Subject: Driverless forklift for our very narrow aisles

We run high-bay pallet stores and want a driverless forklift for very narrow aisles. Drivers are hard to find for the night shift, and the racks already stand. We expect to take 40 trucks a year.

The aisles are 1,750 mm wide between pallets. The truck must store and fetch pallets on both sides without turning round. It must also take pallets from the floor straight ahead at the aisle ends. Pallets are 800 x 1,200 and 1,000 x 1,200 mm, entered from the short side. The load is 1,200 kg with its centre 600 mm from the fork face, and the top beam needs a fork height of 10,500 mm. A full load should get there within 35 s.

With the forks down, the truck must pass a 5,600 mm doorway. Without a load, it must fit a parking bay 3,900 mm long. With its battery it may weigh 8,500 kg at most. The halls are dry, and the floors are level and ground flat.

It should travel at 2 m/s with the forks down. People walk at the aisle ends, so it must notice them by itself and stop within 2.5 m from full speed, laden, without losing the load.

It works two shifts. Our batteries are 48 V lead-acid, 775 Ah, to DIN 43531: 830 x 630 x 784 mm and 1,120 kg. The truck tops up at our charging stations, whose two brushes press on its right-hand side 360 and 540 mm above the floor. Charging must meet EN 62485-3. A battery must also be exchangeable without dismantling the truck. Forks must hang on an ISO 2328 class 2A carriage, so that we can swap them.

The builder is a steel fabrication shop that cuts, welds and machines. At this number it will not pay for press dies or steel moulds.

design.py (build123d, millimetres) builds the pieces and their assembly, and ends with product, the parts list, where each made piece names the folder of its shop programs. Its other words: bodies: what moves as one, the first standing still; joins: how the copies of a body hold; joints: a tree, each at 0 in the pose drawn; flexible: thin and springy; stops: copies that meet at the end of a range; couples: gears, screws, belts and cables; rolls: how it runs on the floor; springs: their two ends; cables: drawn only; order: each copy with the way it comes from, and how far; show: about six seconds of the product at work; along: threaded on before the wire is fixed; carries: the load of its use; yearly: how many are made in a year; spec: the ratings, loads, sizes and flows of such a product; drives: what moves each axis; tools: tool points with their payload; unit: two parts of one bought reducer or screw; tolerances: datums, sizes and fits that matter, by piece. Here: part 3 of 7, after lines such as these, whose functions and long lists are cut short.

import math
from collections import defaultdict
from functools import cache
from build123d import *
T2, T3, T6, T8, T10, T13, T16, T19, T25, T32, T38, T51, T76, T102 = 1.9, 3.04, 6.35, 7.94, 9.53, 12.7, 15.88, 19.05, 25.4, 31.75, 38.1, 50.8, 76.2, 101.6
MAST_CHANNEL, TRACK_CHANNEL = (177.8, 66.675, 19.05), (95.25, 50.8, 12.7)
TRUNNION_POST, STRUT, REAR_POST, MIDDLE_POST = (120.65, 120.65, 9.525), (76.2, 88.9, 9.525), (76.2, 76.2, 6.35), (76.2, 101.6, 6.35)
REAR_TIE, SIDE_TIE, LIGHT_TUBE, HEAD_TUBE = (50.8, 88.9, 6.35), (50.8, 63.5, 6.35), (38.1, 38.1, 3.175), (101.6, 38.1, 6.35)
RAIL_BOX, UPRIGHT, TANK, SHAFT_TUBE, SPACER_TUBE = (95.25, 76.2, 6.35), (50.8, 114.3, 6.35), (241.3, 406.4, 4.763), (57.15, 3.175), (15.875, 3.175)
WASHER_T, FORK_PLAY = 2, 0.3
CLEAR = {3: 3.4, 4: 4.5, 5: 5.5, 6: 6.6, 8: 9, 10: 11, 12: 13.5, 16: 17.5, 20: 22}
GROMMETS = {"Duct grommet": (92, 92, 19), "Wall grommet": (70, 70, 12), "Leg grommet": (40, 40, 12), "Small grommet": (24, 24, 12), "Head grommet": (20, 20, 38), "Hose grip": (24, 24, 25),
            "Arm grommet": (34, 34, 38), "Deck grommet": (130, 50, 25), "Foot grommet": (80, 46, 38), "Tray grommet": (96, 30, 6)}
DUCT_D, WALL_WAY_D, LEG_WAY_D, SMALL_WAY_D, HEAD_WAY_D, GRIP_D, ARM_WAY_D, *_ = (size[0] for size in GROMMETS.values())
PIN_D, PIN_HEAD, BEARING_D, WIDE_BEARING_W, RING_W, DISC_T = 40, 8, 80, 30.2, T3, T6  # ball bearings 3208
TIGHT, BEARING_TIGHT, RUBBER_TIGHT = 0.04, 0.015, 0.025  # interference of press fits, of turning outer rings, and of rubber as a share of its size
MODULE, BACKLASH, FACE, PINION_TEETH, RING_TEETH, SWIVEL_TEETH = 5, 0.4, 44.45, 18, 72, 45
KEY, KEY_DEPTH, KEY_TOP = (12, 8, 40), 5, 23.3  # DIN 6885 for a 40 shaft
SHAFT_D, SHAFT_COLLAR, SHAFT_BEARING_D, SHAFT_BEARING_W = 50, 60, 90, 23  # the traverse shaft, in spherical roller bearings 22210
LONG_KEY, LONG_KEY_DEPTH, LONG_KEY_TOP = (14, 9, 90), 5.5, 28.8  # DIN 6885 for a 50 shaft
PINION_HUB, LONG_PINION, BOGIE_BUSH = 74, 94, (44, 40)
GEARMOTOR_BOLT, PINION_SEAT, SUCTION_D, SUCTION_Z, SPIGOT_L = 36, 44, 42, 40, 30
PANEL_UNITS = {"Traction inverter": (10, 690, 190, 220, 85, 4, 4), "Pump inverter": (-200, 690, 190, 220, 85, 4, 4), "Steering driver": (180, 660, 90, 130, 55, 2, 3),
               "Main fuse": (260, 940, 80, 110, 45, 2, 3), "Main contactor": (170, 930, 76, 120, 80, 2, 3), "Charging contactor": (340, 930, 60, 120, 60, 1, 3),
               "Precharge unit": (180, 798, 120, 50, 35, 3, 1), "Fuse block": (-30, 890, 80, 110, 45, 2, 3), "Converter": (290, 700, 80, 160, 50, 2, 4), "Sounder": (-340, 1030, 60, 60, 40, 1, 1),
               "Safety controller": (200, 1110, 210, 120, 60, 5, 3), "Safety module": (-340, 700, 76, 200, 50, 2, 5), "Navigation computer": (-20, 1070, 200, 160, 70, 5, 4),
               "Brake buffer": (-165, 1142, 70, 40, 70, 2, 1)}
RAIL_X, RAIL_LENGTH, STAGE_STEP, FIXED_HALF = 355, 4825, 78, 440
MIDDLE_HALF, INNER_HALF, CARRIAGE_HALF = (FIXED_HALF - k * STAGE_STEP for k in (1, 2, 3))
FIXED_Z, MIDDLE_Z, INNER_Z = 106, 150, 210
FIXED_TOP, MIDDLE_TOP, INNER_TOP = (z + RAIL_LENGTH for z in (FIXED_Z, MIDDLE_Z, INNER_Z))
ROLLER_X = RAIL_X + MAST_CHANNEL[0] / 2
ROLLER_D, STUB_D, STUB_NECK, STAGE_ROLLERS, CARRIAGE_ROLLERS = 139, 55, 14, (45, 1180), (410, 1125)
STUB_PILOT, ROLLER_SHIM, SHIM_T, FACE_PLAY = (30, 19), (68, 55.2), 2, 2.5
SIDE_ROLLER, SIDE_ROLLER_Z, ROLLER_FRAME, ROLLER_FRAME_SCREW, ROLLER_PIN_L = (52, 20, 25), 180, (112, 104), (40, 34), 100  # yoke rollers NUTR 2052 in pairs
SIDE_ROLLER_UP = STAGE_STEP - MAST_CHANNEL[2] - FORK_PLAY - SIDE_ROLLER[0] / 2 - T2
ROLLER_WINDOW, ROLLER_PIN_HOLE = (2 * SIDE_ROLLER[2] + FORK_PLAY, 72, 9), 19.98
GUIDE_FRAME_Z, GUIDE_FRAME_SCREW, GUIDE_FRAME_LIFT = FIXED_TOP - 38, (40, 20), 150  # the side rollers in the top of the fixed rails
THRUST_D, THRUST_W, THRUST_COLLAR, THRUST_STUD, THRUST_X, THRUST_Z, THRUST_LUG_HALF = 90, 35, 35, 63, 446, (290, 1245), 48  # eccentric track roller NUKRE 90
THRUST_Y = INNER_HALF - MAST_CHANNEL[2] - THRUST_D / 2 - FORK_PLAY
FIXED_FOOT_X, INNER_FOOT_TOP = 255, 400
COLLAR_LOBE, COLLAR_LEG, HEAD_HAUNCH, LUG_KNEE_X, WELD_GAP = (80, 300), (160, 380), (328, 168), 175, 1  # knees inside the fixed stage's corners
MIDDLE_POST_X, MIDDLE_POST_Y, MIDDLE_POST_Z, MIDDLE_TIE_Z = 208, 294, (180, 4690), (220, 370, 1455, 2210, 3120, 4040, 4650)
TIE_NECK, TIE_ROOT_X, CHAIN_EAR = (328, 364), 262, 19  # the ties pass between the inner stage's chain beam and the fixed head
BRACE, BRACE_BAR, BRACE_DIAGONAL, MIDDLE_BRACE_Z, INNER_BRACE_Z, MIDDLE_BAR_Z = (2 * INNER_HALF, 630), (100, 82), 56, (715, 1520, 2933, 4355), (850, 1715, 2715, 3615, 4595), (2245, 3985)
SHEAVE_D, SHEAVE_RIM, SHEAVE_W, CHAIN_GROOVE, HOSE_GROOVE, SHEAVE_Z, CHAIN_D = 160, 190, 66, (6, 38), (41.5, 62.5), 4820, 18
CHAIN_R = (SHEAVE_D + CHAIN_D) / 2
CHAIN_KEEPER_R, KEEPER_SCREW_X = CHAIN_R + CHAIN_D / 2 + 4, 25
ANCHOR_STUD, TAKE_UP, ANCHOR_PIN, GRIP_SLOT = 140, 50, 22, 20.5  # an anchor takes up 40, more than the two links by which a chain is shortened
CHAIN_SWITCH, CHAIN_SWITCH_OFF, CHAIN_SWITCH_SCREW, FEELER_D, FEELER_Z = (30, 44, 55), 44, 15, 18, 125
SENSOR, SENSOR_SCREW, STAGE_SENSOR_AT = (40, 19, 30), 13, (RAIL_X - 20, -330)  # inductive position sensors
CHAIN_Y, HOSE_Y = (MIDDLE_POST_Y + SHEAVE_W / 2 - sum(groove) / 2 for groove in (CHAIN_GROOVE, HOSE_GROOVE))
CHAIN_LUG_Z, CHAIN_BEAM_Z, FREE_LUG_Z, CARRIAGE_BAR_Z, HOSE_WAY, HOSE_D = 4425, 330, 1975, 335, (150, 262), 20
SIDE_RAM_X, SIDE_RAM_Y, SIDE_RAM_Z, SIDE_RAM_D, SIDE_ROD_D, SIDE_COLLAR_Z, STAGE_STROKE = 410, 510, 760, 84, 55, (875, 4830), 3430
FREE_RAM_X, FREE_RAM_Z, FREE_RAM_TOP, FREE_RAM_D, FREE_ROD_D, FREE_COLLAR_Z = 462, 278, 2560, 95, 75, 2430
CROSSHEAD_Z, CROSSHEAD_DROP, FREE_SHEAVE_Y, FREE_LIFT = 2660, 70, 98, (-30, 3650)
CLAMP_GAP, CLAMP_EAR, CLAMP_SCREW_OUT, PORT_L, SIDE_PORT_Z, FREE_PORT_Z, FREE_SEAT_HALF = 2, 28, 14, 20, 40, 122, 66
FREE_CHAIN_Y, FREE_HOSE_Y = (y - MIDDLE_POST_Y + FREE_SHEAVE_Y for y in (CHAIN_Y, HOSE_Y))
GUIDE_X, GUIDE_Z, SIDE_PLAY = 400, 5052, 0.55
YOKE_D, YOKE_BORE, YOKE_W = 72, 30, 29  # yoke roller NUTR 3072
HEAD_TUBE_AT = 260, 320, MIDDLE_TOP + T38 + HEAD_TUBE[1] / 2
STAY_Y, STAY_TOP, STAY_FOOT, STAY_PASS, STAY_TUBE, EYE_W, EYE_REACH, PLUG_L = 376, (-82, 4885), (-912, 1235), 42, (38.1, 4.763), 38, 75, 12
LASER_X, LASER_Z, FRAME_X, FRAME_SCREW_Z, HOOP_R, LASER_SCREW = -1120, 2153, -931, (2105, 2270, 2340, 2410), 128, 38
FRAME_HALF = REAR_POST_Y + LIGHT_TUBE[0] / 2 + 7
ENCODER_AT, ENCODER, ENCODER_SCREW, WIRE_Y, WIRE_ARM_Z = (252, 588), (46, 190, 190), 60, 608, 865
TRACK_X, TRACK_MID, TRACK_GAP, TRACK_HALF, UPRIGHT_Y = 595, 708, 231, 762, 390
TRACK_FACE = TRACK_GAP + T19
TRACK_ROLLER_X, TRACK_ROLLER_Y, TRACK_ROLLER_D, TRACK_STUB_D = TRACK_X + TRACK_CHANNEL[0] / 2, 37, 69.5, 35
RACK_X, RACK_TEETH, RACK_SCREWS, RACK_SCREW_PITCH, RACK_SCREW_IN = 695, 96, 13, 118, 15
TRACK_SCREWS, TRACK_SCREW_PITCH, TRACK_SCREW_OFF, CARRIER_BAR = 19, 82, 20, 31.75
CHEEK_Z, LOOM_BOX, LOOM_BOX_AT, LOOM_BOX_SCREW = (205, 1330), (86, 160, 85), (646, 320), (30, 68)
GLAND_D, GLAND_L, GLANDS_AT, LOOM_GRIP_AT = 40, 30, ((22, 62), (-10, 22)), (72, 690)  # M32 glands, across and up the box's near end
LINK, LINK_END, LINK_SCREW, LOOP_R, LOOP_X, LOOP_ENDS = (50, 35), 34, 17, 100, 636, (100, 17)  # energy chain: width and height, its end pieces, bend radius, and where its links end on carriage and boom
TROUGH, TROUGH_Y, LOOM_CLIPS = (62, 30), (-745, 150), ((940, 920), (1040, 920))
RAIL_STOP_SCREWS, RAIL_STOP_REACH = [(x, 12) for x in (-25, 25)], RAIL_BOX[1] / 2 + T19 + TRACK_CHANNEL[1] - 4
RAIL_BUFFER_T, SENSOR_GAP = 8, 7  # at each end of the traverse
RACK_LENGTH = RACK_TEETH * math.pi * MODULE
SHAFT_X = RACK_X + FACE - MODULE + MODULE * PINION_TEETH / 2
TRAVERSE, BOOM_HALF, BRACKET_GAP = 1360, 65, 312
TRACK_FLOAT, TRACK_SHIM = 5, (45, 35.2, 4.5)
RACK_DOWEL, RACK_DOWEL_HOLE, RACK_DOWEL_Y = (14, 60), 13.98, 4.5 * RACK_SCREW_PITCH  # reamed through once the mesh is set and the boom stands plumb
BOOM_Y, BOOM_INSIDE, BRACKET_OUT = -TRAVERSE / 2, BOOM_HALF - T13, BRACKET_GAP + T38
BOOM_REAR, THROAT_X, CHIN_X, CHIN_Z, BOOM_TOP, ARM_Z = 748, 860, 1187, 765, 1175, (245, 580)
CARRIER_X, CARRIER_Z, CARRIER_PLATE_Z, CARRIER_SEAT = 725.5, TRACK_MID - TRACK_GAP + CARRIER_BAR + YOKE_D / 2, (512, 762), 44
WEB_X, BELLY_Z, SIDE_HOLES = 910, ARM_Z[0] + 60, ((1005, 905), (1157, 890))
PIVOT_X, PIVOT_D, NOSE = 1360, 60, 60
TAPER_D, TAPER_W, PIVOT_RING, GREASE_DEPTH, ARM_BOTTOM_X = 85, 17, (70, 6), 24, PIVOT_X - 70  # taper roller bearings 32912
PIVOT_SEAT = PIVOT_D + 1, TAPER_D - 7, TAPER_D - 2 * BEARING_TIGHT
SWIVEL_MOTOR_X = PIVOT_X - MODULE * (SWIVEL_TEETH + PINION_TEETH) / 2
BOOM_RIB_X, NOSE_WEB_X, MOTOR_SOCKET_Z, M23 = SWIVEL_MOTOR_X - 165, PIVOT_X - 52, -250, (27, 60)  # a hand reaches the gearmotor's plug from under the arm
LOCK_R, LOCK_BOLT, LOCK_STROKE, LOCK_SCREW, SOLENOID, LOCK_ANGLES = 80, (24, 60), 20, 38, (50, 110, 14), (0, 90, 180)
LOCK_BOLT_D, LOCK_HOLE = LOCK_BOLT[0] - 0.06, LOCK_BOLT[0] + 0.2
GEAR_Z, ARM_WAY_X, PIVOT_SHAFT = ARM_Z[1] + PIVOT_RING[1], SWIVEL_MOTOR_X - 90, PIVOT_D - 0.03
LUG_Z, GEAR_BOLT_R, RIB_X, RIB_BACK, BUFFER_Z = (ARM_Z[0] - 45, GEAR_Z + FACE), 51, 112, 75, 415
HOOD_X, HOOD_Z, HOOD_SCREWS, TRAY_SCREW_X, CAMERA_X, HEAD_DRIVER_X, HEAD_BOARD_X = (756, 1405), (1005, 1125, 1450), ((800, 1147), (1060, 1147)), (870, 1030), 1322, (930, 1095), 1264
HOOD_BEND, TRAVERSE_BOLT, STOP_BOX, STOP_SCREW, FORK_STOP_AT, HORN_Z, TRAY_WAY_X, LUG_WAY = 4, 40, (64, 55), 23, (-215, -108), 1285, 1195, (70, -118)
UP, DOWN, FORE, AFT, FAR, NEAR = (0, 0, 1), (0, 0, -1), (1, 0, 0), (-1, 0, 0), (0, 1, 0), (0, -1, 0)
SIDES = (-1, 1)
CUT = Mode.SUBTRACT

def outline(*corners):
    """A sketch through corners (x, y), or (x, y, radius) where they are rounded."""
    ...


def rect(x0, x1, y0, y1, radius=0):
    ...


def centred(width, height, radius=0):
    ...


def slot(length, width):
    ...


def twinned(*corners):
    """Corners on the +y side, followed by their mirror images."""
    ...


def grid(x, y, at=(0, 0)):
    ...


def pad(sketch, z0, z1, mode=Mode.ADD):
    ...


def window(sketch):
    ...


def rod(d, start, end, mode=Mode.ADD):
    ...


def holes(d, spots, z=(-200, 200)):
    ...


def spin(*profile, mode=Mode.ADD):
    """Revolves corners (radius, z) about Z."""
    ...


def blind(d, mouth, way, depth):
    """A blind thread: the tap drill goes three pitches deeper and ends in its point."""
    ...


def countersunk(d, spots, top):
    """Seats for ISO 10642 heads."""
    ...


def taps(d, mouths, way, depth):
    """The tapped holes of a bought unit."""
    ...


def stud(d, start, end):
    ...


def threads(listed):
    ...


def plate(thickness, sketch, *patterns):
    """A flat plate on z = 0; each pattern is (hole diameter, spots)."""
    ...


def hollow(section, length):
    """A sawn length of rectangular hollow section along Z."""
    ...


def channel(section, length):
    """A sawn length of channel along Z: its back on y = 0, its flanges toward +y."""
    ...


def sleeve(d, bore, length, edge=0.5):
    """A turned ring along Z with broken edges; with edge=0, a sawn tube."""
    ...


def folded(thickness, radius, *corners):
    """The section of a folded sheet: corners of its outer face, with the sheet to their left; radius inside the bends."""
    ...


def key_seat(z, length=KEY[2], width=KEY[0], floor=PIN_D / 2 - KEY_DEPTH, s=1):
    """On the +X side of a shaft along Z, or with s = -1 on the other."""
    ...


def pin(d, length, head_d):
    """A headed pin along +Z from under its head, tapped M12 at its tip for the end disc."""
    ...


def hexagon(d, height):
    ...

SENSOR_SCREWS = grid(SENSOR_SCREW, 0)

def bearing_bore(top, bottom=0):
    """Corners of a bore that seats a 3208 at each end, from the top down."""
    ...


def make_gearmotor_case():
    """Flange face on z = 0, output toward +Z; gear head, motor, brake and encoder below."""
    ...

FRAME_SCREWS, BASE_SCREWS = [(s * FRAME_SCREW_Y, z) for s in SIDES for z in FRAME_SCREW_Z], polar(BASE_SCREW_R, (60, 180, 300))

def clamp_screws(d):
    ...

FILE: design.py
def clamp_collar(d, root, reach):
    """The welded half of a split clamp round a ram's barrel; the cap lies toward +y."""
    half, face = d / 2 + 2 * CLAMP_SCREW_OUT, -CLAMP_GAP / 2
    with BuildPart() as collar:
        pad(outline((root, -reach), (root, 20 - reach), (half, -40, 5), (half, face), (-half, face), (-half, -40, 5), (-root, 20 - reach), (-root, -reach)), 0, T25)
        holes(d, [(0, 0)])
        for x, _ in clamp_screws(d):
            blind(10, (x, face, T25 / 2), NEAR, 23)
    return collar.part


def clamp_cap(d):
    half, face = d / 2 + 2 * CLAMP_SCREW_OUT, CLAMP_GAP / 2
    with BuildPart() as cap:
        pad(outline((half, face), (half, face + CLAMP_EAR, 3), (d / 2 + 4, face + CLAMP_EAR), (d / 2 + 4, d / 2 + 12, d / 2 - 20), (-d / 2 - 4, d / 2 + 12, d / 2 - 20), (-d / 2 - 4, face + CLAMP_EAR),
                    (-half, face + CLAMP_EAR, 3), (-half, face)), 0, T25)
        holes(d, [(0, 0)])
        for x, _ in clamp_screws(d):
            rod(CLEAR[10], (x, 0, T25 / 2), (x, d, T25 / 2), CUT)
    return cap.part


@cache
def make_ram_collar():
    return clamp_collar(SIDE_RAM_D, 55, SIDE_RAM_Y - FIXED_HALF)


@cache
def make_ram_cap():
    return clamp_cap(SIDE_RAM_D)


def anchor_seat(at, hose_y, edge):
    """The hole of a chain anchor, and beside it the seat of a hose grip, open to the plate's edge so that hose or loom goes in with its ends on."""
    x, y = at
    holes(CLEAR[20], [at])
    holes(GRIP_D, [(x, hose_y)])
    window(rect(x, edge, hose_y - GRIP_SLOT / 2, hose_y + GRIP_SLOT / 2))


@cache
def make_chain_lug():
    """Also the knee between the anchor beam and the side tie."""
    root, front, toe = (x - MIDDLE_POST_X + CHAIN_R for x in (REAR_TIE[0], REAR_POST[0], LUG_KNEE_X))
    flank, tie = (FIXED_HALF - y - CHAIN_Y for y in (REAR_POST[1], SIDE_TIE[0]))
    with BuildPart() as lug:
        pad(outline((root, -70), (30, -60, 10), (30, 30, 40), (toe, tie), (front, tie), (front, flank), (root, flank)), 0, T32)
        anchor_seat((0, 0), HOSE_Y - CHAIN_Y, 30)
        holes(5, grid(0, CHAIN_SWITCH_SCREW, (-CHAIN_SWITCH_OFF, 0)))
    return lug.part


@cache
def make_chain_switch():
    """Stands beside a chain that rises on +x; its feeler swings over, and opens the stop circuit, when the chain goes slack."""
    with BuildPart() as switch:
        pad(centred(*CHAIN_SWITCH[:2], 4), 0, CHAIN_SWITCH[2])
        holes(CLEAR[5], grid(0, CHAIN_SWITCH_SCREW))
    return switch.part


@cache
def make_chain_feeler():
    x, top = CHAIN_SWITCH_OFF - (CHAIN_D + FEELER_D) / 2, CHAIN_SWITCH[2]
    with BuildPart() as feeler:
        extrude(outline((-8, top), (8, top), (x + 4, FEELER_Z), (x - 4, FEELER_Z)).moved(Plane.XZ.location), 2, both=True)
        rod(FEELER_D, (x, -6, FEELER_Z), (x, 6, FEELER_Z))
    return feeler.part


@cache
def make_encoder_bracket():
    x, z = ENCODER_AT
    return plate(T10, rect(x - 26, RAIL_X + 45, z - 80, z + 8 + ENCODER_SCREW, 6), (CLEAR[6], grid(0, ENCODER_SCREW - 10, (x, z))))


ENCODER_TAPS = taps(6, [(0, 0, z) for _, z in grid(0, ENCODER_SCREW - 10)], NEAR, 14)


@cache
def make_wire_encoder():
    depth, width, height = ENCODER
    with BuildPart() as encoder:
        pad(rect(-depth / 2, depth / 2, -width, 0, 4), -height / 2, height / 2)
        rod(70, (-depth / 2, -width / 2, 0), (-depth / 2 - 12, -width / 2, 0))
        rod(36, (-depth / 2, -width / 2, 0), (-depth / 2 - 70, -width / 2, 0))
        threads(ENCODER_TAPS)
    return encoder.part


# ==================================================================== mast: moving stages
ROLLER_FRAME_SCREWS = [(s * ROLLER_FRAME_SCREW[0], s * ROLLER_FRAME_SCREW[1]) for s in SIDES]
GUIDE_FRAME_SCREWS = grid(0, GUIDE_FRAME_SCREW[1], (GUIDE_FRAME_SCREW[0], 0))  # in front of the side ram, where a key reaches them


@cache
def make_stage_rail():
    with BuildPart() as rail:
        add(channel(MAST_CHANNEL, RAIL_LENGTH))
        for z in STAGE_ROLLERS:
            rod(STUB_PILOT[0], (0, 0, z), (0, MAST_CHANNEL[2], z), CUT)  # the stub's pilot fills it, and is ground flush with the web
        for x, z in ROLLER_FRAME_SCREWS:
            rod(12, (x, 0, SIDE_ROLLER_Z + z), (x, MAST_CHANNEL[2], SIDE_ROLLER_Z + z), CUT)
    return rail.part


def roller_frame_blank():
    return plate(T51, centred(*ROLLER_FRAME, 8))

def roller_seat():
    """A frame with the window and the pin's hole for two side rollers."""
    add(roller_frame_blank())
    window(centred(*ROLLER_WINDOW))
    rod(ROLLER_PIN_HOLE, (-ROLLER_FRAME[0], 0, SIDE_ROLLER_UP), (ROLLER_FRAME[0], 0, SIDE_ROLLER_UP), CUT)


@cache
def make_roller_frame():
    """Holds two side rollers on the back of a stage's rail. They run on the next rail's web and take a rated side reach, 18.6 kN, at 760 MPa; the combined rollers' small face rollers stay clear."""
    with BuildPart() as frame:
        roller_seat()
        countersunk(12, ROLLER_FRAME_SCREWS, T51)
    return frame.part


@cache
def make_frame_shim():
    """Cut in thicknesses from 0.46 to 3.42 and chosen to suit the frames as welded; drawn as the middle one"""
    return plate(T2, centred(*ROLLER_FRAME, 8) - centred(*ROLLER_WINDOW), (CLEAR[12], ROLLER_FRAME_SCREWS))


@cache
def make_guide_frame():
    """Holds two side rollers inside the top of a fixed rail, where they run on the middle rail's back. It is screwed on from outside."""
    with BuildPart() as frame:
        roller_seat()
        for x, y in GUIDE_FRAME_SCREWS:
            blind(10, (x, y, 0), UP, 16)
    return frame.part


@cache
def make_guide_shim():
    """Chosen from the same thicknesses as a frame shim; drawn as the middle one"""
    return plate(T2, centred(*ROLLER_FRAME, 8) - centred(*ROLLER_WINDOW), (CLEAR[10], GUIDE_FRAME_SCREWS))


@cache
def make_roller_stub():
    r, pilot, depth, shoulder = (STUB_D + TIGHT) / 2, STUB_PILOT[0] / 2 - 0.1, STUB_PILOT[1], STUB_NECK - SHIM_T
    with BuildPart() as stub:
        spin((0, -depth), (pilot - 1, -depth), (pilot, 1 - depth), (pilot, 0), (39, 0), (40, 1), (40, shoulder), (r, shoulder), (r, STUB_NECK + 29), (r - 1, STUB_NECK + 30), (0, STUB_NECK + 30))
    return stub.part


@cache
def make_mast_roller():
    """A combined roller: its tyre runs between the flanges, and a small roller in its face, which stands clear of the web, keeps it on its stub; drawn as one piece"""
    reach = STAGE_STEP - MAST_CHANNEL[2] - FACE_PLAY
    with BuildPart() as roller:
        spin((STUB_D / 2 + 1, STUB_NECK), (ROLLER_D / 2, STUB_NECK, 4), (ROLLER_D / 2, reach - 3, 4), (16, reach - 3), (14, reach), (0, reach), (0, STUB_NECK + 31), (STUB_D / 2, STUB_NECK + 31), (STUB_D / 2, STUB_NECK + 1))
    return roller.part


@cache
def make_middle_post():
    return hollow(MIDDLE_POST, MIDDLE_POST_Z[1] - MIDDLE_POST_Z[0])


@cache
def make_middle_tie():
    """Lies flat and grips the post's corner, so that it is stiff against the side force of a load that is reached out: 110 MPa at most with the rated load."""
    (inner, outer), front, flank = TIE_NECK, MIDDLE_POST_X + MIDDLE_POST[0] / 2, MIDDLE_POST_Y + MIDDLE_POST[1] / 2
    return plate(T76, outline((MIDDLE_POST_X - 15, flank), (front, flank), (front, MIDDLE_POST_Y - 24), (TIE_ROOT_X, MIDDLE_POST_Y - 4), (TIE_ROOT_X, inner, 10), (RAIL_X, inner), (RAIL_X, MIDDLE_HALF - 2), (RAIL_X - 20, outer),
                              (MIDDLE_POST_X - 15, outer, 8)))


@cache
def make_middle_foot():
    """Closes the foot of the stage to a frame, behind the way by which the inner stage goes in."""
    return hollow(MIDDLE_POST, 2 * MIDDLE_POST_Y - MIDDLE_POST[1])


@cache
def make_cross_brace(thickness=T10):
    width, height = BRACE[0] / 2 - BRACE_BAR[0], BRACE[1] / 2 - BRACE_BAR[1]
    side, up = (BRACE_DIAGONAL / 2 * math.hypot(width, height) / v for v in (height, width))
    with BuildPart() as brace:
        pad(centred(*BRACE, 5), 0, thickness)
        for s in SIDES:
            window(outline((s * side, 0, 6), (s * width, up - height, 6), (s * width, height - up, 6)))
            window(outline((0, s * up, 6), (side - width, s * height, 6), (width - side, s * height, 6)))
    return brace.part


@cache
def make_middle_bar():
    return plate(T10, centred(BRACE[0], 100, 5))


@cache
def make_post_lid():
    return plate(T13, centred(MIDDLE_POST[0] + 16, MIDDLE_POST[1] + 6, 5), (10, [(0, 0)]))


@cache
def make_sheave_cheek():
    z0, z1 = MIDDLE_POST_Z[1] + T13 - SHEAVE_Z, MIDDLE_TOP - SHEAVE_Z
    return plate(T13, outline((-44, z0), (44, z0), (32, 0), (44, z1), (-44, z1), (-32, 0)), (PIN_D + 0.2, [(0, 0)]))


@cache
def make_chain_keeper():
    """Stands between the cheeks, so close over chain and hose that neither can climb the sheave's rim."""
    return plate(T25, centred(SHEAVE_W + 2 * (RING_W + FORK_PLAY), MIDDLE_TOP - SHEAVE_Z - CHAIN_KEEPER_R))


@cache
def make_middle_head():
    x, y = SIDE_RAM_X, SIDE_RAM_Y
    return plate(T38, outline(*twinned((RAIL_X - 25, INNER_HALF + 8, 10), (x + 125, INNER_HALF + 8), (x + 125, MIDDLE_HALF + 15), (x + 52, FIXED_HALF + 10), (x + 52, y + 48, 12), (x - 45, y + 48, 30), (250, 450, 60), (120, 345, 20))),
                 (CLEAR[16], grid(0, y, (x, 0))))


@cache
def make_head_tube():
    return hollow(HEAD_TUBE, 2 * HEAD_TUBE_AT[1])


@cache
def make_guide_cheek():
    return plate(T13, outline((-28, 0), (56, 0), (56, 87, 8), (-28, 87, 8)), (YOKE_BORE + 0.2, [(0, GUIDE_Z - MIDDLE_TOP - T38)]))


@cache
def make_guide_pin():
    return pin(YOKE_BORE - 0.02, YOKE_W + 2 * (FORK_PLAY + T13), 40)


@cache
def make_sheave():
    """Runs a leaf chain in its wide groove, and a hose or the head's cable in its narrow one."""
    rim = SHEAVE_RIM / 2
    grooves = [corner for (z0, z1), bed in ((CHAIN_GROOVE, SHEAVE_D / 2), (HOSE_GROOVE, CHAIN_R - HOSE_D / 2)) for corner in ((rim, z0), (bed, z0), (bed, z1), (rim, z1))]
    with BuildPart() as sheave:
        spin((rim - 1, 0), (rim, 1), *grooves, (rim, SHEAVE_W - 1), (rim - 1, SHEAVE_W), *bearing_bore(SHEAVE_W))
    return sheave.part


@cache
def make_sheave_pin():
    return pin(PIN_D, SHEAVE_W + 2 * (RING_W + FORK_PLAY + T13), 50)


@cache
def make_sheave_spacer():
    return sleeve(50, PIN_D + 0.3, SHEAVE_W - 2 * WIDE_BEARING_W)


@cache
def make_inner_foot():
    with BuildPart() as foot:
        pad(rect(-INNER_HALF, INNER_HALF, INNER_Z, INNER_FOOT_TOP), 0, T38)
        for y, z in grid(HOSE_WAY[0], 0, (0, HOSE_WAY[1])):
            window(slot(*GROMMETS["Foot grommet"][:2]).moved(Pos(y, z)))
    return foot.part


@cache
def make_chain_beam():
    """Its ears reach round the ends of the inner foot."""
    x, ear = MIDDLE_POST_X + CHAIN_R, RAIL_X - 10
    with BuildPart() as beam:
        pad(outline(*twinned((RAIL_X - T38, INNER_HALF), (ear, INNER_HALF), (ear, CHAIN_Y + CHAIN_EAR, 12), (x - 28, CHAIN_Y + CHAIN_EAR, 12))), 0, T38)
        for s in SIDES:
            anchor_seat((x, s * CHAIN_Y), s * HOSE_Y, x - 28)
    return beam.part


@cache
def make_inner_head():
    """Its ends are ground flush with the rails' backs: the guide rollers bear on them while the stage is down."""
    return plate(T38, rect(RAIL_X + 20, RAIL_X + 205, -INNER_HALF, INNER_HALF, 6))


@cache
def make_free_seat():
    return plate(T51, outline(*twinned((58, FREE_SEAT_HALF, 20), (RAIL_X - FREE_RAM_X, FREE_SEAT_HALF))), (CLEAR[12], [(0, 0)]))


@cache
def make_free_gusset():
    return plate(T13, outline((RAIL_X, FREE_RAM_Z), (FREE_RAM_X + 35, FREE_RAM_Z), (FREE_RAM_X + 35, FREE_RAM_Z + 12), (RAIL_X + 15, INNER_FOOT_TOP - 6), (RAIL_X, INNER_FOOT_TOP - 6)))


@cache
def make_free_collar():
    return clamp_collar(FREE_RAM_D, 60, FREE_RAM_X - RAIL_X)


@cache
def make_free_cap():
    return clamp_cap(FREE_RAM_D)


@cache
def make_free_lug():
    root = RAIL_X - FREE_RAM_X + CHAIN_R
    with BuildPart() as lug:
        pad(outline((root, -54), (32, -54, 10), (32, 40, 10), (root, 40)), 0, T25)
        anchor_seat((0, 0), HOSE_Y - CHAIN_Y, 32)
    return lug.part


@cache
def make_crosshead():
    with BuildPart() as head:
        pad(rect(-45, 45, -CROSSHEAD_DROP, CHAIN_KEEPER_R, 4), 0, T76)
        holes(PIN_D + 0.05, [(0, 0)])
        blind(20, (0, -CROSSHEAD_DROP, T76 / 2), FAR, 32)
        for x, _ in grid(KEEPER_SCREW_X, 0):
            blind(8, (x, CHAIN_KEEPER_R, T76 / 2), NEAR, 16)
    return head.part


@cache
def make_crosshead_keeper():
    """Roofs both sheaves, close over chains and loom."""
    return plate(T10, centred(90, 2 * FREE_SHEAVE_Y + SHEAVE_W, 8), (CLEAR[8], grid(KEEPER_SCREW_X, 0)))


@cache
def make_crosshead_pin():
    return pin(PIN_D, 2 * FREE_SHEAVE_Y + SHEAVE_W - 1, 50)


@cache
def make_crosshead_spacer():
    return sleeve(50, PIN_D + 0.3, FREE_SHEAVE_Y - SHEAVE_W / 2 - T76 / 2)


ANCHOR_THREAD = stud(20, (0, 0, 0), (0, 0, -ANCHOR_STUD))


@cache
def make_chain_anchor():
    with BuildPart() as anchor:
        pad(centred(26, 30, 3), 0, 50)
        pad(rect(-14, 14, -9.5, 9.5), ANCHOR_PIN, 50, CUT)
        threads(ANCHOR_THREAD)
    return anchor.part


def ram_barrel(d, rod_d, length, stroke, gland, port_z, port_way):
    """A plunger cylinder from its foot on z = 0: the plunger's guide ring meets the floor and the gland."""
    floor = length - gland - stroke - 100
    with BuildPart() as barrel:
        spin((0, 0), (d / 2, 0), (d / 2, length - gland), (d / 2 + 7, length - gland), (d / 2 + 7, length, 3), (rod_d / 2 + 0.05, length), (rod_d / 2 + 0.05, length - gland), (rod_d / 2 + 5, length - gland), (rod_d / 2 + 5, floor), (0, floor))
        rod(36, Vector(0, 0, port_z) + Vector(port_way) * (d / 2 - 4), Vector(0, 0, port_z) + Vector(port_way) * (d / 2 + PORT_L))  # port with the hose-burst valve
        threads(BARREL_TAPS)
    return barrel.part


def ram_plunger(rod_d, start, top, fixing):
    with BuildPart() as plunger:
        spin((0, start), (rod_d / 2 + 4.95, start), (rod_d / 2 + 4.95, start + 100), (rod_d / 2, start + 100), (rod_d / 2, top), (0, top))
        threads(fixing)
    return plunger.part


GLAND = 75
BARREL_TAPS = taps(12, [(0, 0, 0)], UP, 26)
SIDE_BARREL, FREE_BARREL, FREE_STROKE = FIXED_TOP - SIDE_RAM_Z, FREE_RAM_TOP - FREE_RAM_Z, (FREE_LIFT[1] - FREE_LIFT[0]) / 2
SIDE_ROD_TAPS = taps(16, [(0, 0, MIDDLE_TOP - SIDE_RAM_Z)], DOWN, 40)
FREE_ROD_STUD = stud(20, (0, 0, CROSSHEAD_Z - CROSSHEAD_DROP - FREE_RAM_Z), (0, 0, CROSSHEAD_Z - CROSSHEAD_DROP - FREE_RAM_Z + 28))


@cache
def make_side_barrel():
    return ram_barrel(SIDE_RAM_D, SIDE_ROD_D, SIDE_BARREL, STAGE_STROKE, GLAND, SIDE_PORT_Z, AFT)


@cache
def make_side_plunger():
    return ram_plunger(SIDE_ROD_D, SIDE_BARREL - GLAND - STAGE_STROKE - 100, MIDDLE_TOP - SIDE_RAM_Z, SIDE_ROD_TAPS)


@cache
def make_free_barrel():
    return ram_barrel(FREE_RAM_D, FREE_ROD_D, FREE_BARREL, FREE_STROKE, GLAND, FREE_PORT_Z, NEAR)


@cache
def make_free_plunger():
    return ram_plunger(FREE_ROD_D, FREE_BARREL - GLAND - FREE_LIFT[1] / 2 - 100, CROSSHEAD_Z - CROSSHEAD_DROP - FREE_RAM_Z, FREE_ROD_STUD)


# ==================================================================== stays and laser frame
def stay_ends(s):
    """Foot and top of the stay whose foot is on side s; the two pass each other one behind the other."""
    x = STAY_PASS * (s > 0)
    return Vector(STAY_FOOT[0] + x, s * STAY_Y, STAY_FOOT[1]), Vector(STAY_TOP[0] + x, -s * STAY_Y, STAY_TOP[1])


STAY_LENGTH = (stay_ends(1)[1] - stay_ends(1)[0]).length
STAY_SKEW = math.asin(2 * STAY_Y / STAY_LENGTH)
EYE_THREAD = stud(20, (0, 0, 30), (0, 0, EYE_REACH + 40))


@cache
def make_rod_end():
    """The shank points along +Z; the ball is turned to take a bolt that lies across the truck."""
    bore = Vector(0, math.cos(STAY_SKEW), math.sin(STAY_SKEW))
    with BuildPart() as eye:
        rod(50, (0, -7, 0), (0, 7, 0))
        pad(centred(22, 14), 15, 31)
        threads(EYE_THREAD)
        rod(29, bore * (0.2 - EYE_W / 2), bore * (EYE_W / 2 - 0.2))
        rod(20.1, bore * -30, bore * 30, CUT)
    return eye.part


@cache
def make_stay_tube():
    return sleeve(STAY_TUBE[0], STAY_TUBE[0] - 2 * STAY_TUBE[1], round(STAY_LENGTH - 2 * (EYE_REACH + PLUG_L), 1), 0)


PLUG_THREAD = taps(20, [(0, 0, 0)], UP, PLUG_L + 20)


@cache
def make_stay_plug():
    """A weld-in tube end with spanner flats. One end of a stay has a right-hand thread and the other a left-hand one, so that turning the tube tensions it."""
    spigot = STAY_TUBE[0] / 2 - STAY_TUBE[1] - 0.2
    with BuildPart() as plug:
        with BuildSketch():
            RegularPolygon(STAY_TUBE[0] / 2, 6, major_radius=False)
        extrude(amount=PLUG_L)
        spin((0, PLUG_L), (spigot, PLUG_L), (spigot, PLUG_L + 19), (spigot - 1, PLUG_L + 20), (0, PLUG_L + 20))
        threads(PLUG_THREAD)
    return plug.part


@cache
def make_frame_foot():
    return plate(T10, rect(-34, 34, FRAME_SCREW_Z[0] - 18, FRAME_SCREW_Z[-1] + 18, 4), (CLEAR[6], FRAME_SCREWS))


@cache
def make_frame_arm():
    return hollow(LIGHT_TUBE, -T10 - FRAME_X - LIGHT_TUBE[0] / 2)


@cache
def make_frame_bar():
    return hollow(LIGHT_TUBE, 2 * FRAME_HALF)


def hoop_corners(radius):
    """The hoop leaves the cross bar on two tangents and turns round the laser in two rolled bends."""
    root = FRAME_X - LIGHT_TUBE[0] / 2 - LASER_X
    slope = math.radians(27)
    return twinned((root, (radius + root * math.sin(slope)) / math.cos(slope)), (-radius - 4, (radius - (radius + 4) * math.sin(slope)) / math.cos(slope)))


@cache
def make_laser_hoop():
    with BuildPart() as hoop:
        (root, y), *bends, _ = hoop_corners(HOOP_R)
        pad(folded(T6, HOOP_R - 22, (root - 3, y - 1.5), *bends, (root - 3, 1.5 - y)), 0, LIGHT_TUBE[1])
    return hoop.part


@cache
def make_laser_floor():
    (root, y), (x, nose), *_ = hoop_corners(HOOP_R + 6)
    return plate(T6, outline(*twinned((root + LIGHT_TUBE[0] - 8, y), (root, y), (x, nose, HOOP_R - 16))), (CLEAR[6], grid(LASER_SCREW, LASER_SCREW)), (8, BASE_SCREWS))


@cache
def make_laser_base():
    return plate(T13, Circle(100), (CLEAR[6], grid(LASER_SCREW, LASER_SCREW)), (CLEAR[8], BASE_SCREWS))


LASER_TAPS = taps(6, [(x, y, 0) for x, y in grid(LASER_SCREW, LASER_SCREW)], UP, 14)


@cache
def make_navigation_laser():
    with BuildPart() as laser:
        pad(centred(112, 112, 24), 0, 62)
        spin((0, 62), (48, 62), (48, 70), (38, 72), (41, 108), (43, 108), (43, 120, 6), (0, 120))
        threads(LASER_TAPS)
    return laser.part


# ==================================================================== lift carriage
RACK_SCREW_Y = [(k - (RACK_SCREWS - 1) / 2) * RACK_SCREW_PITCH for k in range(RACK_SCREWS)]
TRACK_SCREW_AT = [(SIDES[k % 2] * TRACK_SCREW_OFF, (k - (TRACK_SCREWS - 1) / 2) * TRACK_SCREW_PITCH) for k in range(TRACK_SCREWS)]
CHEEK_INSIDE, LOWER_BOX_TOP = CARRIAGE_HALF - T32, TRACK_MID - TRACK_GAP + RAIL_BOX[1]
FREE_ANCHOR_X, FREE_SWITCH_Y = FREE_RAM_X + CHAIN_R, FREE_CHAIN_Y - CHAIN_SWITCH_OFF
LINK_SCREWS = grid(LINK_SCREW, 0, (0, LINK_END / 2))
FIXED_END_SCREWS, LOOP_Z = [(LOOP_X + x, LOOP_ENDS[0] + y) for x, y in LINK_SCREWS], [LOWER_BOX_TOP + T3 + k * 2 * LOOP_R for k in (0, 1)]


@cache
def make_carriage_cheek():
    """Notched for the side thrust rollers, above and below its two mast rollers."""
    rear, (low, high) = ROLLER_X - 55, CHEEK_Z
    with BuildPart() as cheek:
        pad(outline((rear, low, 15), (TRACK_X, low), (TRACK_X, high), (rear, high, 15)), 0, T32)
        for z in THRUST_Z:
            window(rect(rear - 10, THRUST_X + THRUST_STUD + 6, z - THRUST_LUG_HALF, z + THRUST_LUG_HALF, 10))
        holes(STUB_PILOT[0], [(ROLLER_X, z) for z in CARRIAGE_ROLLERS])
    return cheek.part


@cache
def make_carriage_head():
    """Ties the cheeks from the upper rail to their tops, so that the side thrust stays in its plane."""
    return plate(T19, rect(-CHEEK_INSIDE, CHEEK_INSIDE, 2 * TRACK_MID - LOWER_BOX_TOP, CHEEK_Z[1]))


@cache
def make_carriage_foot():
    with BuildPart() as foot:
        pad(rect(-CHEEK_INSIDE, CHEEK_INSIDE, CHEEK_Z[0], LOWER_BOX_TOP), 0, T19)
        for s in SIDES:
            window(slot(90, 44).moved(Pos(s * FREE_CHAIN_Y, CARRIAGE_BAR_Z - 24)))  # a spanner reaches the chain anchor's nuts
    return foot.part


@cache
def make_thrust_lug():
    corners = twinned((36, THRUST_LUG_HALF, 30), (CHEEK_INSIDE - THRUST_Y, THRUST_LUG_HALF))
    return plate(T32, outline(*corners), (THRUST_COLLAR + 0.03, [(0, 0)]))


THRUST_THREAD, THRUST_TAP = stud(30, (0, 0, -T32 + 2), (0, 0, -THRUST_STUD)), taps(30, [(0, 0, 0)], UP, 24)


@cache
def make_thrust_roller():
    """Its cylindrical tyre runs on the inner rail's web, at 750 MPa with a rated side reach. Turning its eccentric collar sets the carriage's side play, by 1 each way. Drawn as one piece"""
    with BuildPart() as roller:
        spin((0, 2 - T32), (THRUST_COLLAR / 2 - 0.5, 2 - T32), (THRUST_COLLAR / 2, 2.5 - T32), (THRUST_COLLAR / 2, 0), (26, 0), (26, 1), (THRUST_D / 2, 1, 1.5), (THRUST_D / 2, THRUST_W + 1, 1.5), (0, THRUST_W + 1))
        threads(THRUST_THREAD)
    return roller.part


@cache
def make_thrust_nut():
    with BuildPart() as nut:
        hexagon(30, 24)
        threads(THRUST_TAP)
    return nut.part


@cache
def make_carriage_bar():
    switches = [spot for s in SIDES for spot in grid(CHAIN_SWITCH_SCREW, 0, (FREE_ANCHOR_X, s * FREE_SWITCH_Y))]
    return plate(T25, rect(FREE_ANCHOR_X - 24, TRACK_X - T19, -CHEEK_INSIDE, CHEEK_INSIDE), (CLEAR[20], grid(0, FREE_CHAIN_Y, (FREE_ANCHOR_X, 0))), (5, switches))


@cache
def make_upright():
    return hollow(UPRIGHT, 2 * TRACK_FACE + 70)


@cache
def make_wire_arm():
    inner, back = UPRIGHT_Y + UPRIGHT[1] / 2, TRACK_X - UPRIGHT[0]
    return plate(T10, outline((back + 8, -inner), (back + 8, 16 - WIRE_Y, 20), (ENCODER_AT[0] - 16, 16 - WIRE_Y, 8), (ENCODER_AT[0] - 16, -WIRE_Y - 16, 8), (TRACK_X - 8, -WIRE_Y - 16, 25), (TRACK_X - 8, -inner)), (8, [(ENCODER_AT[0], -WIRE_Y)]))


EYE_STUD, WIRE_EYE_H = stud(8, (0, 0, 0), (0, 0, -9)), 28


@cache
def make_wire_eye():
    with BuildPart() as eye:
        rod(16, (0, 0, 0), (0, 0, 6))
        pad(centred(16, 5), 6, WIRE_EYE_H)
        rod(8, (0, -3, WIRE_EYE_H - 8), (0, 3, WIRE_EYE_H - 8), CUT)
        threads(EYE_STUD)
    return eye.part


@cache
def make_rail_box():
    with BuildPart() as box:
        add(hollow(RAIL_BOX, 2 * (TRACK_HALF - T13)))
        for x, y in (*grid(*LOOM_BOX_SCREW, LOOM_BOX_AT), *FIXED_END_SCREWS):  # for the loom box and the energy chain
            rod(5, *((x - TRACK_ROLLER_X, depth - RAIL_BOX[1] / 2, y + TRACK_HALF - T13) for depth in (0, 10)), CUT)
    return box.part


@cache
def make_loom_box():
    """Holds the 80 A terminals; the mast loom comes in, and the energy chain's cable leaves, by two glands in its near end."""
    with BuildPart() as box:
        pad(centred(*LOOM_BOX[:2], 6), 0, LOOM_BOX[2])
        for x, z in GLANDS_AT:
            rod(GLAND_D, (x, -LOOM_BOX[1] / 2, z), (x, -LOOM_BOX[1] / 2 - GLAND_L, z))
        holes(CLEAR[5], grid(*LOOM_BOX_SCREW))
        holes(10, grid(*LOOM_BOX_SCREW), (6, LOOM_BOX[2]))
    return box.part


@cache
def make_loom_lug():
    """Reaches from the far cheek, in front of the chain, to the grip that takes the pull of the mast loom."""
    y, back = LOOM_GRIP_AT[0], FREE_ANCHOR_X - 18
    with BuildPart() as lug:
        pad(outline((back, y - 22, 6), (TRACK_X - 2, y - 22, 10), (TRACK_X - 2, CHEEK_INSIDE), (FREE_ANCHOR_X + 16, CHEEK_INSIDE), (FREE_ANCHOR_X + 16, y + 19, 4), (back, y + 19, 4)), 0, T25)
        holes(GRIP_D, [(FREE_ANCHOR_X, y)])
        window(rect(back, FREE_ANCHOR_X, y - GRIP_SLOT / 2, y + GRIP_SLOT / 2))
    return lug.part


@cache
def make_chain_trough():
    """Guides the energy chain's lower run on the lower rail, clear of the carrier roller."""
    half, height = TROUGH[0] / 2, TROUGH[1]
    with BuildPart() as trough:
        extrude(folded(T3, 4, (LOOP_X - half, height), (LOOP_X - half, 0), (LOOP_X + half, 0), (LOOP_X + half, height)).moved(Plane.XZ.offset(-TROUGH_Y[0]).location), TROUGH_Y[1] - TROUGH_Y[0], dir=FAR)
        holes(CLEAR[5], FIXED_END_SCREWS)
    return trough.part


@cache
def make_chain_end():
    """An end piece of the energy chain, with the clamp that grips the cable; the links start at y = 0."""
    with BuildPart() as end:
        pad(rect(2 - LINK[0] / 2, LINK[0] / 2 - 2, 0, LINK_END, 3), 0, LINK[1])
        rod(HOSE_D, (0, 0, LINK[1] / 2), (0, LINK_END, LINK[1] / 2), CUT)
        holes(CLEAR[5], LINK_SCREWS)
    return end.part


@cache
def make_chain_driver():
    """Stands out from the boom's back, and draws the energy chain's upper end."""
    rear, far = LOOP_X - LINK[0] / 2 - 4, LOOP_ENDS[1] + LINK_END
    return plate(T10, outline((rear, LOOP_ENDS[1], 5), (CARRIER_X - 30, LOOP_ENDS[1]), (CARRIER_X, -10), (CARRIER_X, far - 5), (CARRIER_X - 20, far), (rear, far, 5)), (5, [(LOOP_X + x, LOOP_ENDS[1] + y) for x, y in LINK_SCREWS]))


@cache
def make_loom_clip():
    """A rubber-lined P-clip; the loom passes along X, under its screw."""
    with BuildPart() as clip:
        pad(rect(-8, 8, -20, 8, 3), 0, 3)
        rod(HOSE_D + 6, (-8, -20, HOSE_D / 2 + 3), (8, -20, HOSE_D / 2 + 3))
        rod(HOSE_D, (-8, -20, HOSE_D / 2 + 3), (8, -20, HOSE_D / 2 + 3), CUT)
        holes(CLEAR[6], [(0, 0)])
    return clip.part


@cache
def make_rail_cap():
    return plate(T13, centred(*RAIL_BOX[:2], 8), (12, RAIL_STOP_SCREWS))


@cache
def make_rail_plate(rack_hole=10):
    """The rack's screws end in the upper plate, and pass the lower one into the carrier bar."""
    return plate(T19, rect(TRACK_X, RACK_X + 32, -TRACK_HALF, TRACK_HALF), (rack_hole, [(RACK_X + RACK_SCREW_IN, y) for y in RACK_SCREW_Y]), (12, [(TRACK_ROLLER_X + x, y) for x, y in TRACK_SCREW_AT]),
                 (RACK_DOWEL_HOLE, grid(0, RACK_DOWEL_Y, (RACK_X + RACK_SCREW_IN, 0))))


@cache
def make_carrier_bar():
    """The hardened, unbroken and renewable way of the roller that bears boom and load. Along Z, with its running face toward -Y."""
    with BuildPart() as bar:
        pad(centred(CARRIER_BAR, CARRIER_BAR), -RACK_LENGTH / 2, RACK_LENGTH / 2)
        for z in RACK_SCREW_Y:
            blind(10, (0, CARRIER_BAR / 2, z), NEAR, 19)
    return bar.part


@cache
def make_track():
    """Its flanges are hardened; it is screwed on, and can be renewed."""
    with BuildPart() as track:
        add(channel(TRACK_CHANNEL, 2 * TRACK_HALF))
        with Locations(*(Plane((x, TRACK_CHANNEL[2], TRACK_HALF + y), z_dir=FAR) for x, y in TRACK_SCREW_AT)):
            CounterSinkHole(CLEAR[12] / 2, 1.13 * 12, counter_sink_angle=90)
    return track.part


@cache
def make_rail_stop():
    with BuildPart() as stop:
        pad(rect(-RAIL_BOX[0] / 2, RAIL_BOX[0] / 2, -RAIL_BOX[1] / 2, RAIL_STOP_REACH, 8), 0, T19)
        countersunk(12, RAIL_STOP_SCREWS, T19)
        for x, _ in SENSOR_SCREWS:
            blind(5, (x, RAIL_STOP_REACH, T19 / 2), NEAR, 12)
    return stop.part


@cache
def make_rail_buffer():
    return plate(RAIL_BUFFER_T, centred(56, 26, 4))


@cache
def make_rack():
    """Along Z, with its teeth toward +X."""
    pitch, lean = math.pi * MODULE, math.tan(math.radians(20))
    gap, root = (pitch / 2 + BACKLASH) / 2, -1.25 * MODULE
    with BuildPart() as rack:
        with BuildSketch():
            Rectangle(FACE, FACE)
        extrude(amount=RACK_LENGTH)
        with BuildSketch(Plane.XZ):
            with Locations(*((FACE / 2 - MODULE, pitch * (k + 0.5)) for k in range(RACK_TEETH))):
                Polygon((root, -gap - root * lean), (MODULE, -gap - MODULE * lean), (MODULE, gap + MODULE * lean), (root, gap + root * lean), align=None)
        extrude(amount=FACE, both=True, mode=CUT)
        for d, y in (*((CLEAR[10], y) for y in RACK_SCREW_Y), *((RACK_DOWEL_HOLE, s * RACK_DOWEL_Y) for s in SIDES)):
            rod(d, (RACK_SCREW_IN - FACE / 2, -FACE, RACK_LENGTH / 2 + y), (RACK_SCREW_IN - FACE / 2, FACE, RACK_LENGTH / 2 + y), CUT)
    return rack.part


# ==================================================================== boom
@cache
def make_boom_side():
    low, high = ARM_Z
    with BuildPart() as side:
        pad(outline((BOOM_REAR, TRACK_MID - BRACKET_OUT), (THROAT_X - T13, low + 48, 40), (1135, low, 200), (PIVOT_X + NOSE, low), (PIVOT_X + NOSE, high), (THROAT_X, high, 45), (THROAT_X, CHIN_Z, 25), (CHIN_X, CHIN_Z, 20),
                    (CHIN_X, 1035, 30), (1102, 1100, 15), (1102, BOOM_TOP), (BOOM_REAR, BOOM_TOP),
                    (BOOM_REAR, CARRIER_PLATE_Z[1] + 40, 30), *((CARRIER_X, z) for z in CARRIER_PLATE_Z[::-1]), (BOOM_REAR, CARRIER_PLATE_Z[0] - 50, 80)), 0, T13)
        window(outline((900, 1060, 14), (985, 935, 30), (1040, 1060, 20)))
        window(rect(1070, 1140, 865, 1000, 30))
        holes(6, [*HOOD_SCREWS, *LOOM_CLIPS])
        holes(13, SIDE_HOLES)
        for x in TRAY_SCREW_X:
            blind(5, (x, BOOM_TOP, T13 / 2), NEAR, 12)
    return side.part


def track_bracket(front, half=BOOM_HALF + 3):
    """Reaches round a track with two roller bores; the traverse shaft's bearing sits in its outer face."""
    pad(outline(*twinned((front, BOOM_INSIDE), (BOOM_REAR - 4, BOOM_INSIDE), (BOOM_REAR - 30, half), (TRACK_ROLLER_X - 38, half, 25))), 0, T38)
    holes(TRACK_STUB_D - TIGHT, grid(0, TRACK_ROLLER_Y, (TRACK_ROLLER_X, 0)))
    holes(SHAFT_BEARING_D - 10, [(SHAFT_X, 0)])
    holes(SHAFT_BEARING_D, [(SHAFT_X, 0)], (T38 - SHAFT_BEARING_W - 0.3, T38))


@cache
def make_lower_bracket():
    """Its flanks are the targets of the traverse's end sensors."""
    with BuildPart() as bracket:
        track_bracket(THROAT_X - T13, TRACK_HALF - TRAVERSE / 2 - SENSOR_GAP)
    return bracket.part

@cache
def make_upper_bracket():
    with BuildPart() as bracket:
        track_bracket(WEB_X + T13)
        for x, y in grid(TRAVERSE_BOLT, TRAVERSE_BOLT, (SHAFT_X, 0)):
            blind(8, (x, y, T38), DOWN, 22)
        for s in SIDES:
            blind(5, (TRACK_ROLLER_X + s * STOP_SCREW, s * STOP_SCREW, T38), DOWN, 12)
    return bracket.part


@cache
def make_track_roller():
    """A combined roller with its stub; z = 0 on the bracket. The lower ones' faces meet the web if the forks are set down and lift the boom. Drawn as one piece"""
    reach = BRACKET_GAP - TRACK_FACE - TRACK_CHANNEL[2] - TRACK_FLOAT
    with BuildPart() as roller:
        spin((0, -36), (TRACK_STUB_D / 2 - 1, -36), (TRACK_STUB_D / 2, -35), (TRACK_STUB_D / 2, 0), (24, 0), (24, 13), (TRACK_ROLLER_D / 2, 13, 1.5), (TRACK_ROLLER_D / 2, reach - 1, 1.5), (10, reach - 1), (9, reach), (0, reach))
    return roller.part


@cache
def make_carrier_plate():
    return plate(T19, rect(-BOOM_INSIDE, BOOM_INSIDE, *CARRIER_PLATE_Z), (CARRIER_SEAT + 0.4, [(0, CARRIER_Z)]))


@cache
def make_carrier_stub():
    """Its roller runs on the carrier bar, and bears the weight of boom and load; z = 0 on the shoulder."""
    seat, r, groove = CARRIER_SEAT / 2, (YOKE_BORE + BEARING_TIGHT) / 2, 14.3
    with BuildPart() as stub:
        spin((0, -T19 - 0.5), (seat - 1, -T19 - 0.5), (seat, 0.5 - T19), (seat, 0), (r, 0), (r, YOKE_W), (groove, YOKE_W), (groove, YOKE_W + 1.6), (r, YOKE_W + 1.6), (r, YOKE_W + 2.8), (r - 0.5, YOKE_W + 3.3), (0, YOKE_W + 3.3))
    return stub.part


@cache
def make_pinion_guard():
    """Keeps fingers out of the swivel gears' mesh."""
    front, back = PIVOT_X - 105, SWIVEL_MOTOR_X - BOOM_HALF
    with BuildPart() as guard:
        pad(folded(T3, 58, (front, BOOM_HALF), (back, BOOM_HALF), (back, -BOOM_HALF), (front, -BOOM_HALF)), ARM_Z[1], LUG_Z[1] - 2)
    return guard.part


def boom_strip(thickness, length):
    return plate(thickness, rect(0, length, -BOOM_INSIDE, BOOM_INSIDE))


@cache
def make_boom_throat():
    return boom_strip(T13, CHIN_Z - BELLY_Z - T13)


@cache
def make_boom_web():
    """Carries the throat on from the chin to the upper bracket, and with it the side force of a load that is reached out."""
    foot = CHIN_Z + T13
    return plate(T13, rect(-BOOM_INSIDE, BOOM_INSIDE, foot, TRACK_MID + BRACKET_GAP))


@cache
def make_boom_chin():
    return boom_strip(T13, CHIN_X - 47 - THROAT_X + T13)


@cache
def make_boom_belly():
    return boom_strip(T13, BOOM_RIB_X - THROAT_X + T13)


@cache
def make_boom_rib():
    """Closes the arm's box behind the swivel gearmotor and its plug, so that a load at the side does not twist it."""
    return plate(T13, rect(-BOOM_INSIDE, BOOM_INSIDE, ARM_Z[0] + 24, ARM_Z[1] - T38))


@cache
def make_boom_nose():
    return boom_strip(T13, ARM_Z[1] - ARM_Z[0] - 2 * T38)


def pivot_seat():
    """A taper bearing's seat in the top face, and behind it a room for grease."""
    for d, depth in zip(PIVOT_SEAT, (T38, GREASE_DEPTH + 6, TAPER_W)):
        holes(d, [(PIVOT_X, 0)], (T38 - depth, T38))
    rod(6, (PIVOT_X + PIVOT_SEAT[1] / 2 - 1, 0, T38 - GREASE_DEPTH), (PIVOT_X + NOSE, 0, T38 - GREASE_DEPTH), CUT)


LOCK_SCREWS_AT = grid(0, LOCK_SCREW, (PIVOT_X - LOCK_R, 0))
SOLENOID_TAPS, PLUNGER_STUD = taps(8, [(x, y, 0) for x, y in grid(0, LOCK_SCREW)], DOWN, SOLENOID[2]), stud(8, (0, 0, 0), (0, 0, 12))


@cache
def make_lock_bolt():
    """Slides in the arm's top plate into the swivel gear, with the forks to either side or ahead. It takes the 1,380 N m of a laden emergency stop, twice that as the brakes
    snap on, before the gears' backlash is used up."""
    r, length = LOCK_BOLT_D / 2, LOCK_BOLT[1]
    with BuildPart() as bolt:
        spin((0, 0), (r - 1, 0), (r, 1), (r, length - 3), (r - 1.5, length), (0, length))
        blind(8, (0, 0, 0), UP, 14)
    return bolt.part


@cache
def make_lock_solenoid():
    """Flange face on z = 0. Its spring shoots the bolt; current draws it."""
    d, length, flange = SOLENOID
    with BuildPart() as case:
        pad(centred(d, 2 * LOCK_SCREW + 18, 8), -flange, 0)
        rod(d, (0, 0, -length), (0, 0, 0))
        for bore, span in ((LOCK_BOLT[0] + 2, (-LOCK_STROKE - 2, 0)), (16.1, (-50, 0)), (30.1, (-70 - LOCK_STROKE, -40))):
            holes(bore, [(0, 0)], span)
        threads(SOLENOID_TAPS)
    return case.part


@cache
def make_lock_plunger():
    with BuildPart() as plunger:
        spin((0, -70), (15, -70), (15, -40), (8, -40), (8, 0), (0, 0))
        threads(PLUNGER_STUD)
    return plunger.part


@cache
def make_swivel_case():
    """The gearmotor with its angled M23 socket, which looks up beside it."""
    x, (d, _) = ARM_WAY_X - SWIVEL_MOTOR_X, M23
    with BuildPart() as case:
        add(make_gearmotor_case())
        pad(rect(x - d / 2, -35, -d / 2, d / 2, 5), MOTOR_SOCKET_Z - d, MOTOR_SOCKET_Z)
        threads(SOCKET_STUD)
    return case.part


SOCKET_STUD, PLUG_TAP = stud(23, (ARM_WAY_X - SWIVEL_MOTOR_X, 0, MOTOR_SOCKET_Z), (ARM_WAY_X - SWIVEL_MOTOR_X, 0, MOTOR_SOCKET_Z + 10)), taps(23, [(0, 0, 0)], UP, 12)


@cache
def make_motor_plug():
    d, length = M23
    with BuildPart() as plug:
        spin((0, 0), (d / 2, 0), (d / 2, 22), (12, 24), (12, length - 12), (8, length), (0, length))
        threads(PLUG_TAP)
    return plug.part


@cache
def make_arm_top():
    with BuildPart() as top:
        pad(rect(THROAT_X, PIVOT_X + NOSE, -BOOM_INSIDE, BOOM_INSIDE), 0, T38)
        pivot_seat()
        holes(60.1, [(SWIVEL_MOTOR_X, 0)])
        countersunk(8, grid(GEARMOTOR_BOLT, GEARMOTOR_BOLT, (SWIVEL_MOTOR_X, 0)), T38)
        holes(ARM_WAY_D, [(ARM_WAY_X, 0)])  # passes the swivel gearmotor's M23 plug
        holes(LOCK_BOLT[0], [(PIVOT_X - LOCK_R, 0)])
        countersunk(8, LOCK_SCREWS_AT, T38)
    return top.part


@cache
def make_arm_bottom():
    """Drawn with its seat upward; it lies the other way up."""
    with BuildPart() as bottom:
        pad(rect(ARM_BOTTOM_X, PIVOT_X + NOSE, -BOOM_INSIDE, BOOM_INSIDE), 0, T38)
        pivot_seat()
        for y, _ in SENSOR_SCREWS:
            blind(5, (ARM_BOTTOM_X, y, T38 - SENSOR[1] / 2), FORE, 12)
    return bottom.part


@cache
def make_taper_cup():
    """Its back face is z = 0."""
    with BuildPart() as cup:
        spin((38.05, 0), (TAPER_D / 2 - 1, 0), (TAPER_D / 2, 1), (TAPER_D / 2, 14), (41.05, 14))
    return cup.part


@cache
def make_taper_cone():
    """With its rollers and cage."""
    with BuildPart() as cone:
        spin((PIVOT_D / 2, 0.6), (PIVOT_D / 2 + 0.6, 0), (34, 0), (34, 0.5), (38.1, 0.5), (41, 14), (36, 14), (36, TAPER_W), (PIVOT_D / 2 + 0.6, TAPER_W), (PIVOT_D / 2, TAPER_W - 0.6))
    return cone.part


@cache
def make_pivot_ring():
    return sleeve(PIVOT_RING[0], PIVOT_D + 0.3, PIVOT_RING[1])


@cache
def make_pivot_sleeve():
    """Slides in the lower lug, so that the disc under the pin preloads both taper bearings; the shims on the pin's end set how much."""
    return sleeve(PIVOT_RING[0] - 0.04, PIVOT_D + 0.02, ARM_Z[0] - PIVOT_RING[1] - LUG_Z[0] + SHIM_T)


SHAFT_LENGTH, KEY_RUN = 2 * BRACKET_OUT - 1, 70
PINION_REACH = TRACK_FACE + FACE
SHAFT_KEYS, LONG_KEY_FLOOR = (-PIN_HEAD - 28, BRACKET_OUT - PINION_REACH + LONG_PINION / 2, BRACKET_OUT + PINION_REACH - LONG_KEY[2] / 2), SHAFT_D / 2 - LONG_KEY_DEPTH
# The last seats are open to the shaft's end: their keys are pushed in from below.
KEY_SEATS = [(z - length / 2, z + length / 2 + run) for z, length, run in zip(SHAFT_KEYS, (KEY[2], LONG_KEY[2], LONG_KEY[2]), (0, 0, KEY_RUN))]


@cache
def make_traverse_shaft():
    """From under its collar downward along +Z; the gearmotor takes the short end."""
    with BuildPart() as shaft:
        add(pin(SHAFT_D, SHAFT_LENGTH, SHAFT_COLLAR))
        spin((0, -64), (PIN_D / 2 - 1, -64), (PIN_D / 2, -63), (PIN_D / 2, -PIN_HEAD), (0, -PIN_HEAD))
        key_seat(SHAFT_KEYS[0])
        for start, end in KEY_SEATS[1:]:
            for s in SIDES:
                key_seat((start + end) / 2, end - start, LONG_KEY[0], LONG_KEY_FLOOR, s)
    return shaft.part


@cache
def make_shaft_disc():
    return plate(DISC_T, Circle(SHAFT_COLLAR / 2 + 1), (CLEAR[12], [(0, 0)]))


@cache
def make_shaft_spacer():
    return sleeve(SHAFT_COLLAR + 2, SHAFT_D + 0.3, BRACKET_OUT - SHAFT_BEARING_W - PINION_REACH)


@cache
def make_shaft_tube():
    return sleeve(SHAFT_TUBE[0], SHAFT_TUBE[0] - 2 * SHAFT_TUBE[1], 2 * (PINION_REACH - LONG_PINION), 0)


@cache
def make_traverse_case():
    with BuildPart() as case:
        pad(centred(100, 100, 6), 0, 100)
        rod(100, (50, 0, 52), (270, 0, 52))
        rod(70, (270, 0, 52), (310, 0, 52))
        holes(56.1, [(0, 0)])
        holes(66.1, [(0, 0)], (39.95, 60.05))
        holes(SHAFT_COLLAR + 4, [(0, 0)], (0, PIN_HEAD + 2))
        holes(CLEAR[8], grid(TRAVERSE_BOLT, TRAVERSE_BOLT))
    return case.part


@cache
def make_traverse_output():
    with BuildPart() as output:
        spin((PIN_D / 2 + 0.02, PIN_HEAD), (28, PIN_HEAD), (28, 40), (33, 40), (33, 60), (28, 60), (28, 98), (PIN_D / 2 + 0.02, 98))
        window(rect(0, KEY_TOP, -KEY[0] / 2, KEY[0] / 2))
    return output.part


def head_driver_screws():
    return [spot for x in HEAD_DRIVER_X for spot in grid(PANEL_UNITS["Steering driver"][3] / 2 + 9, 0, (x, 0))]
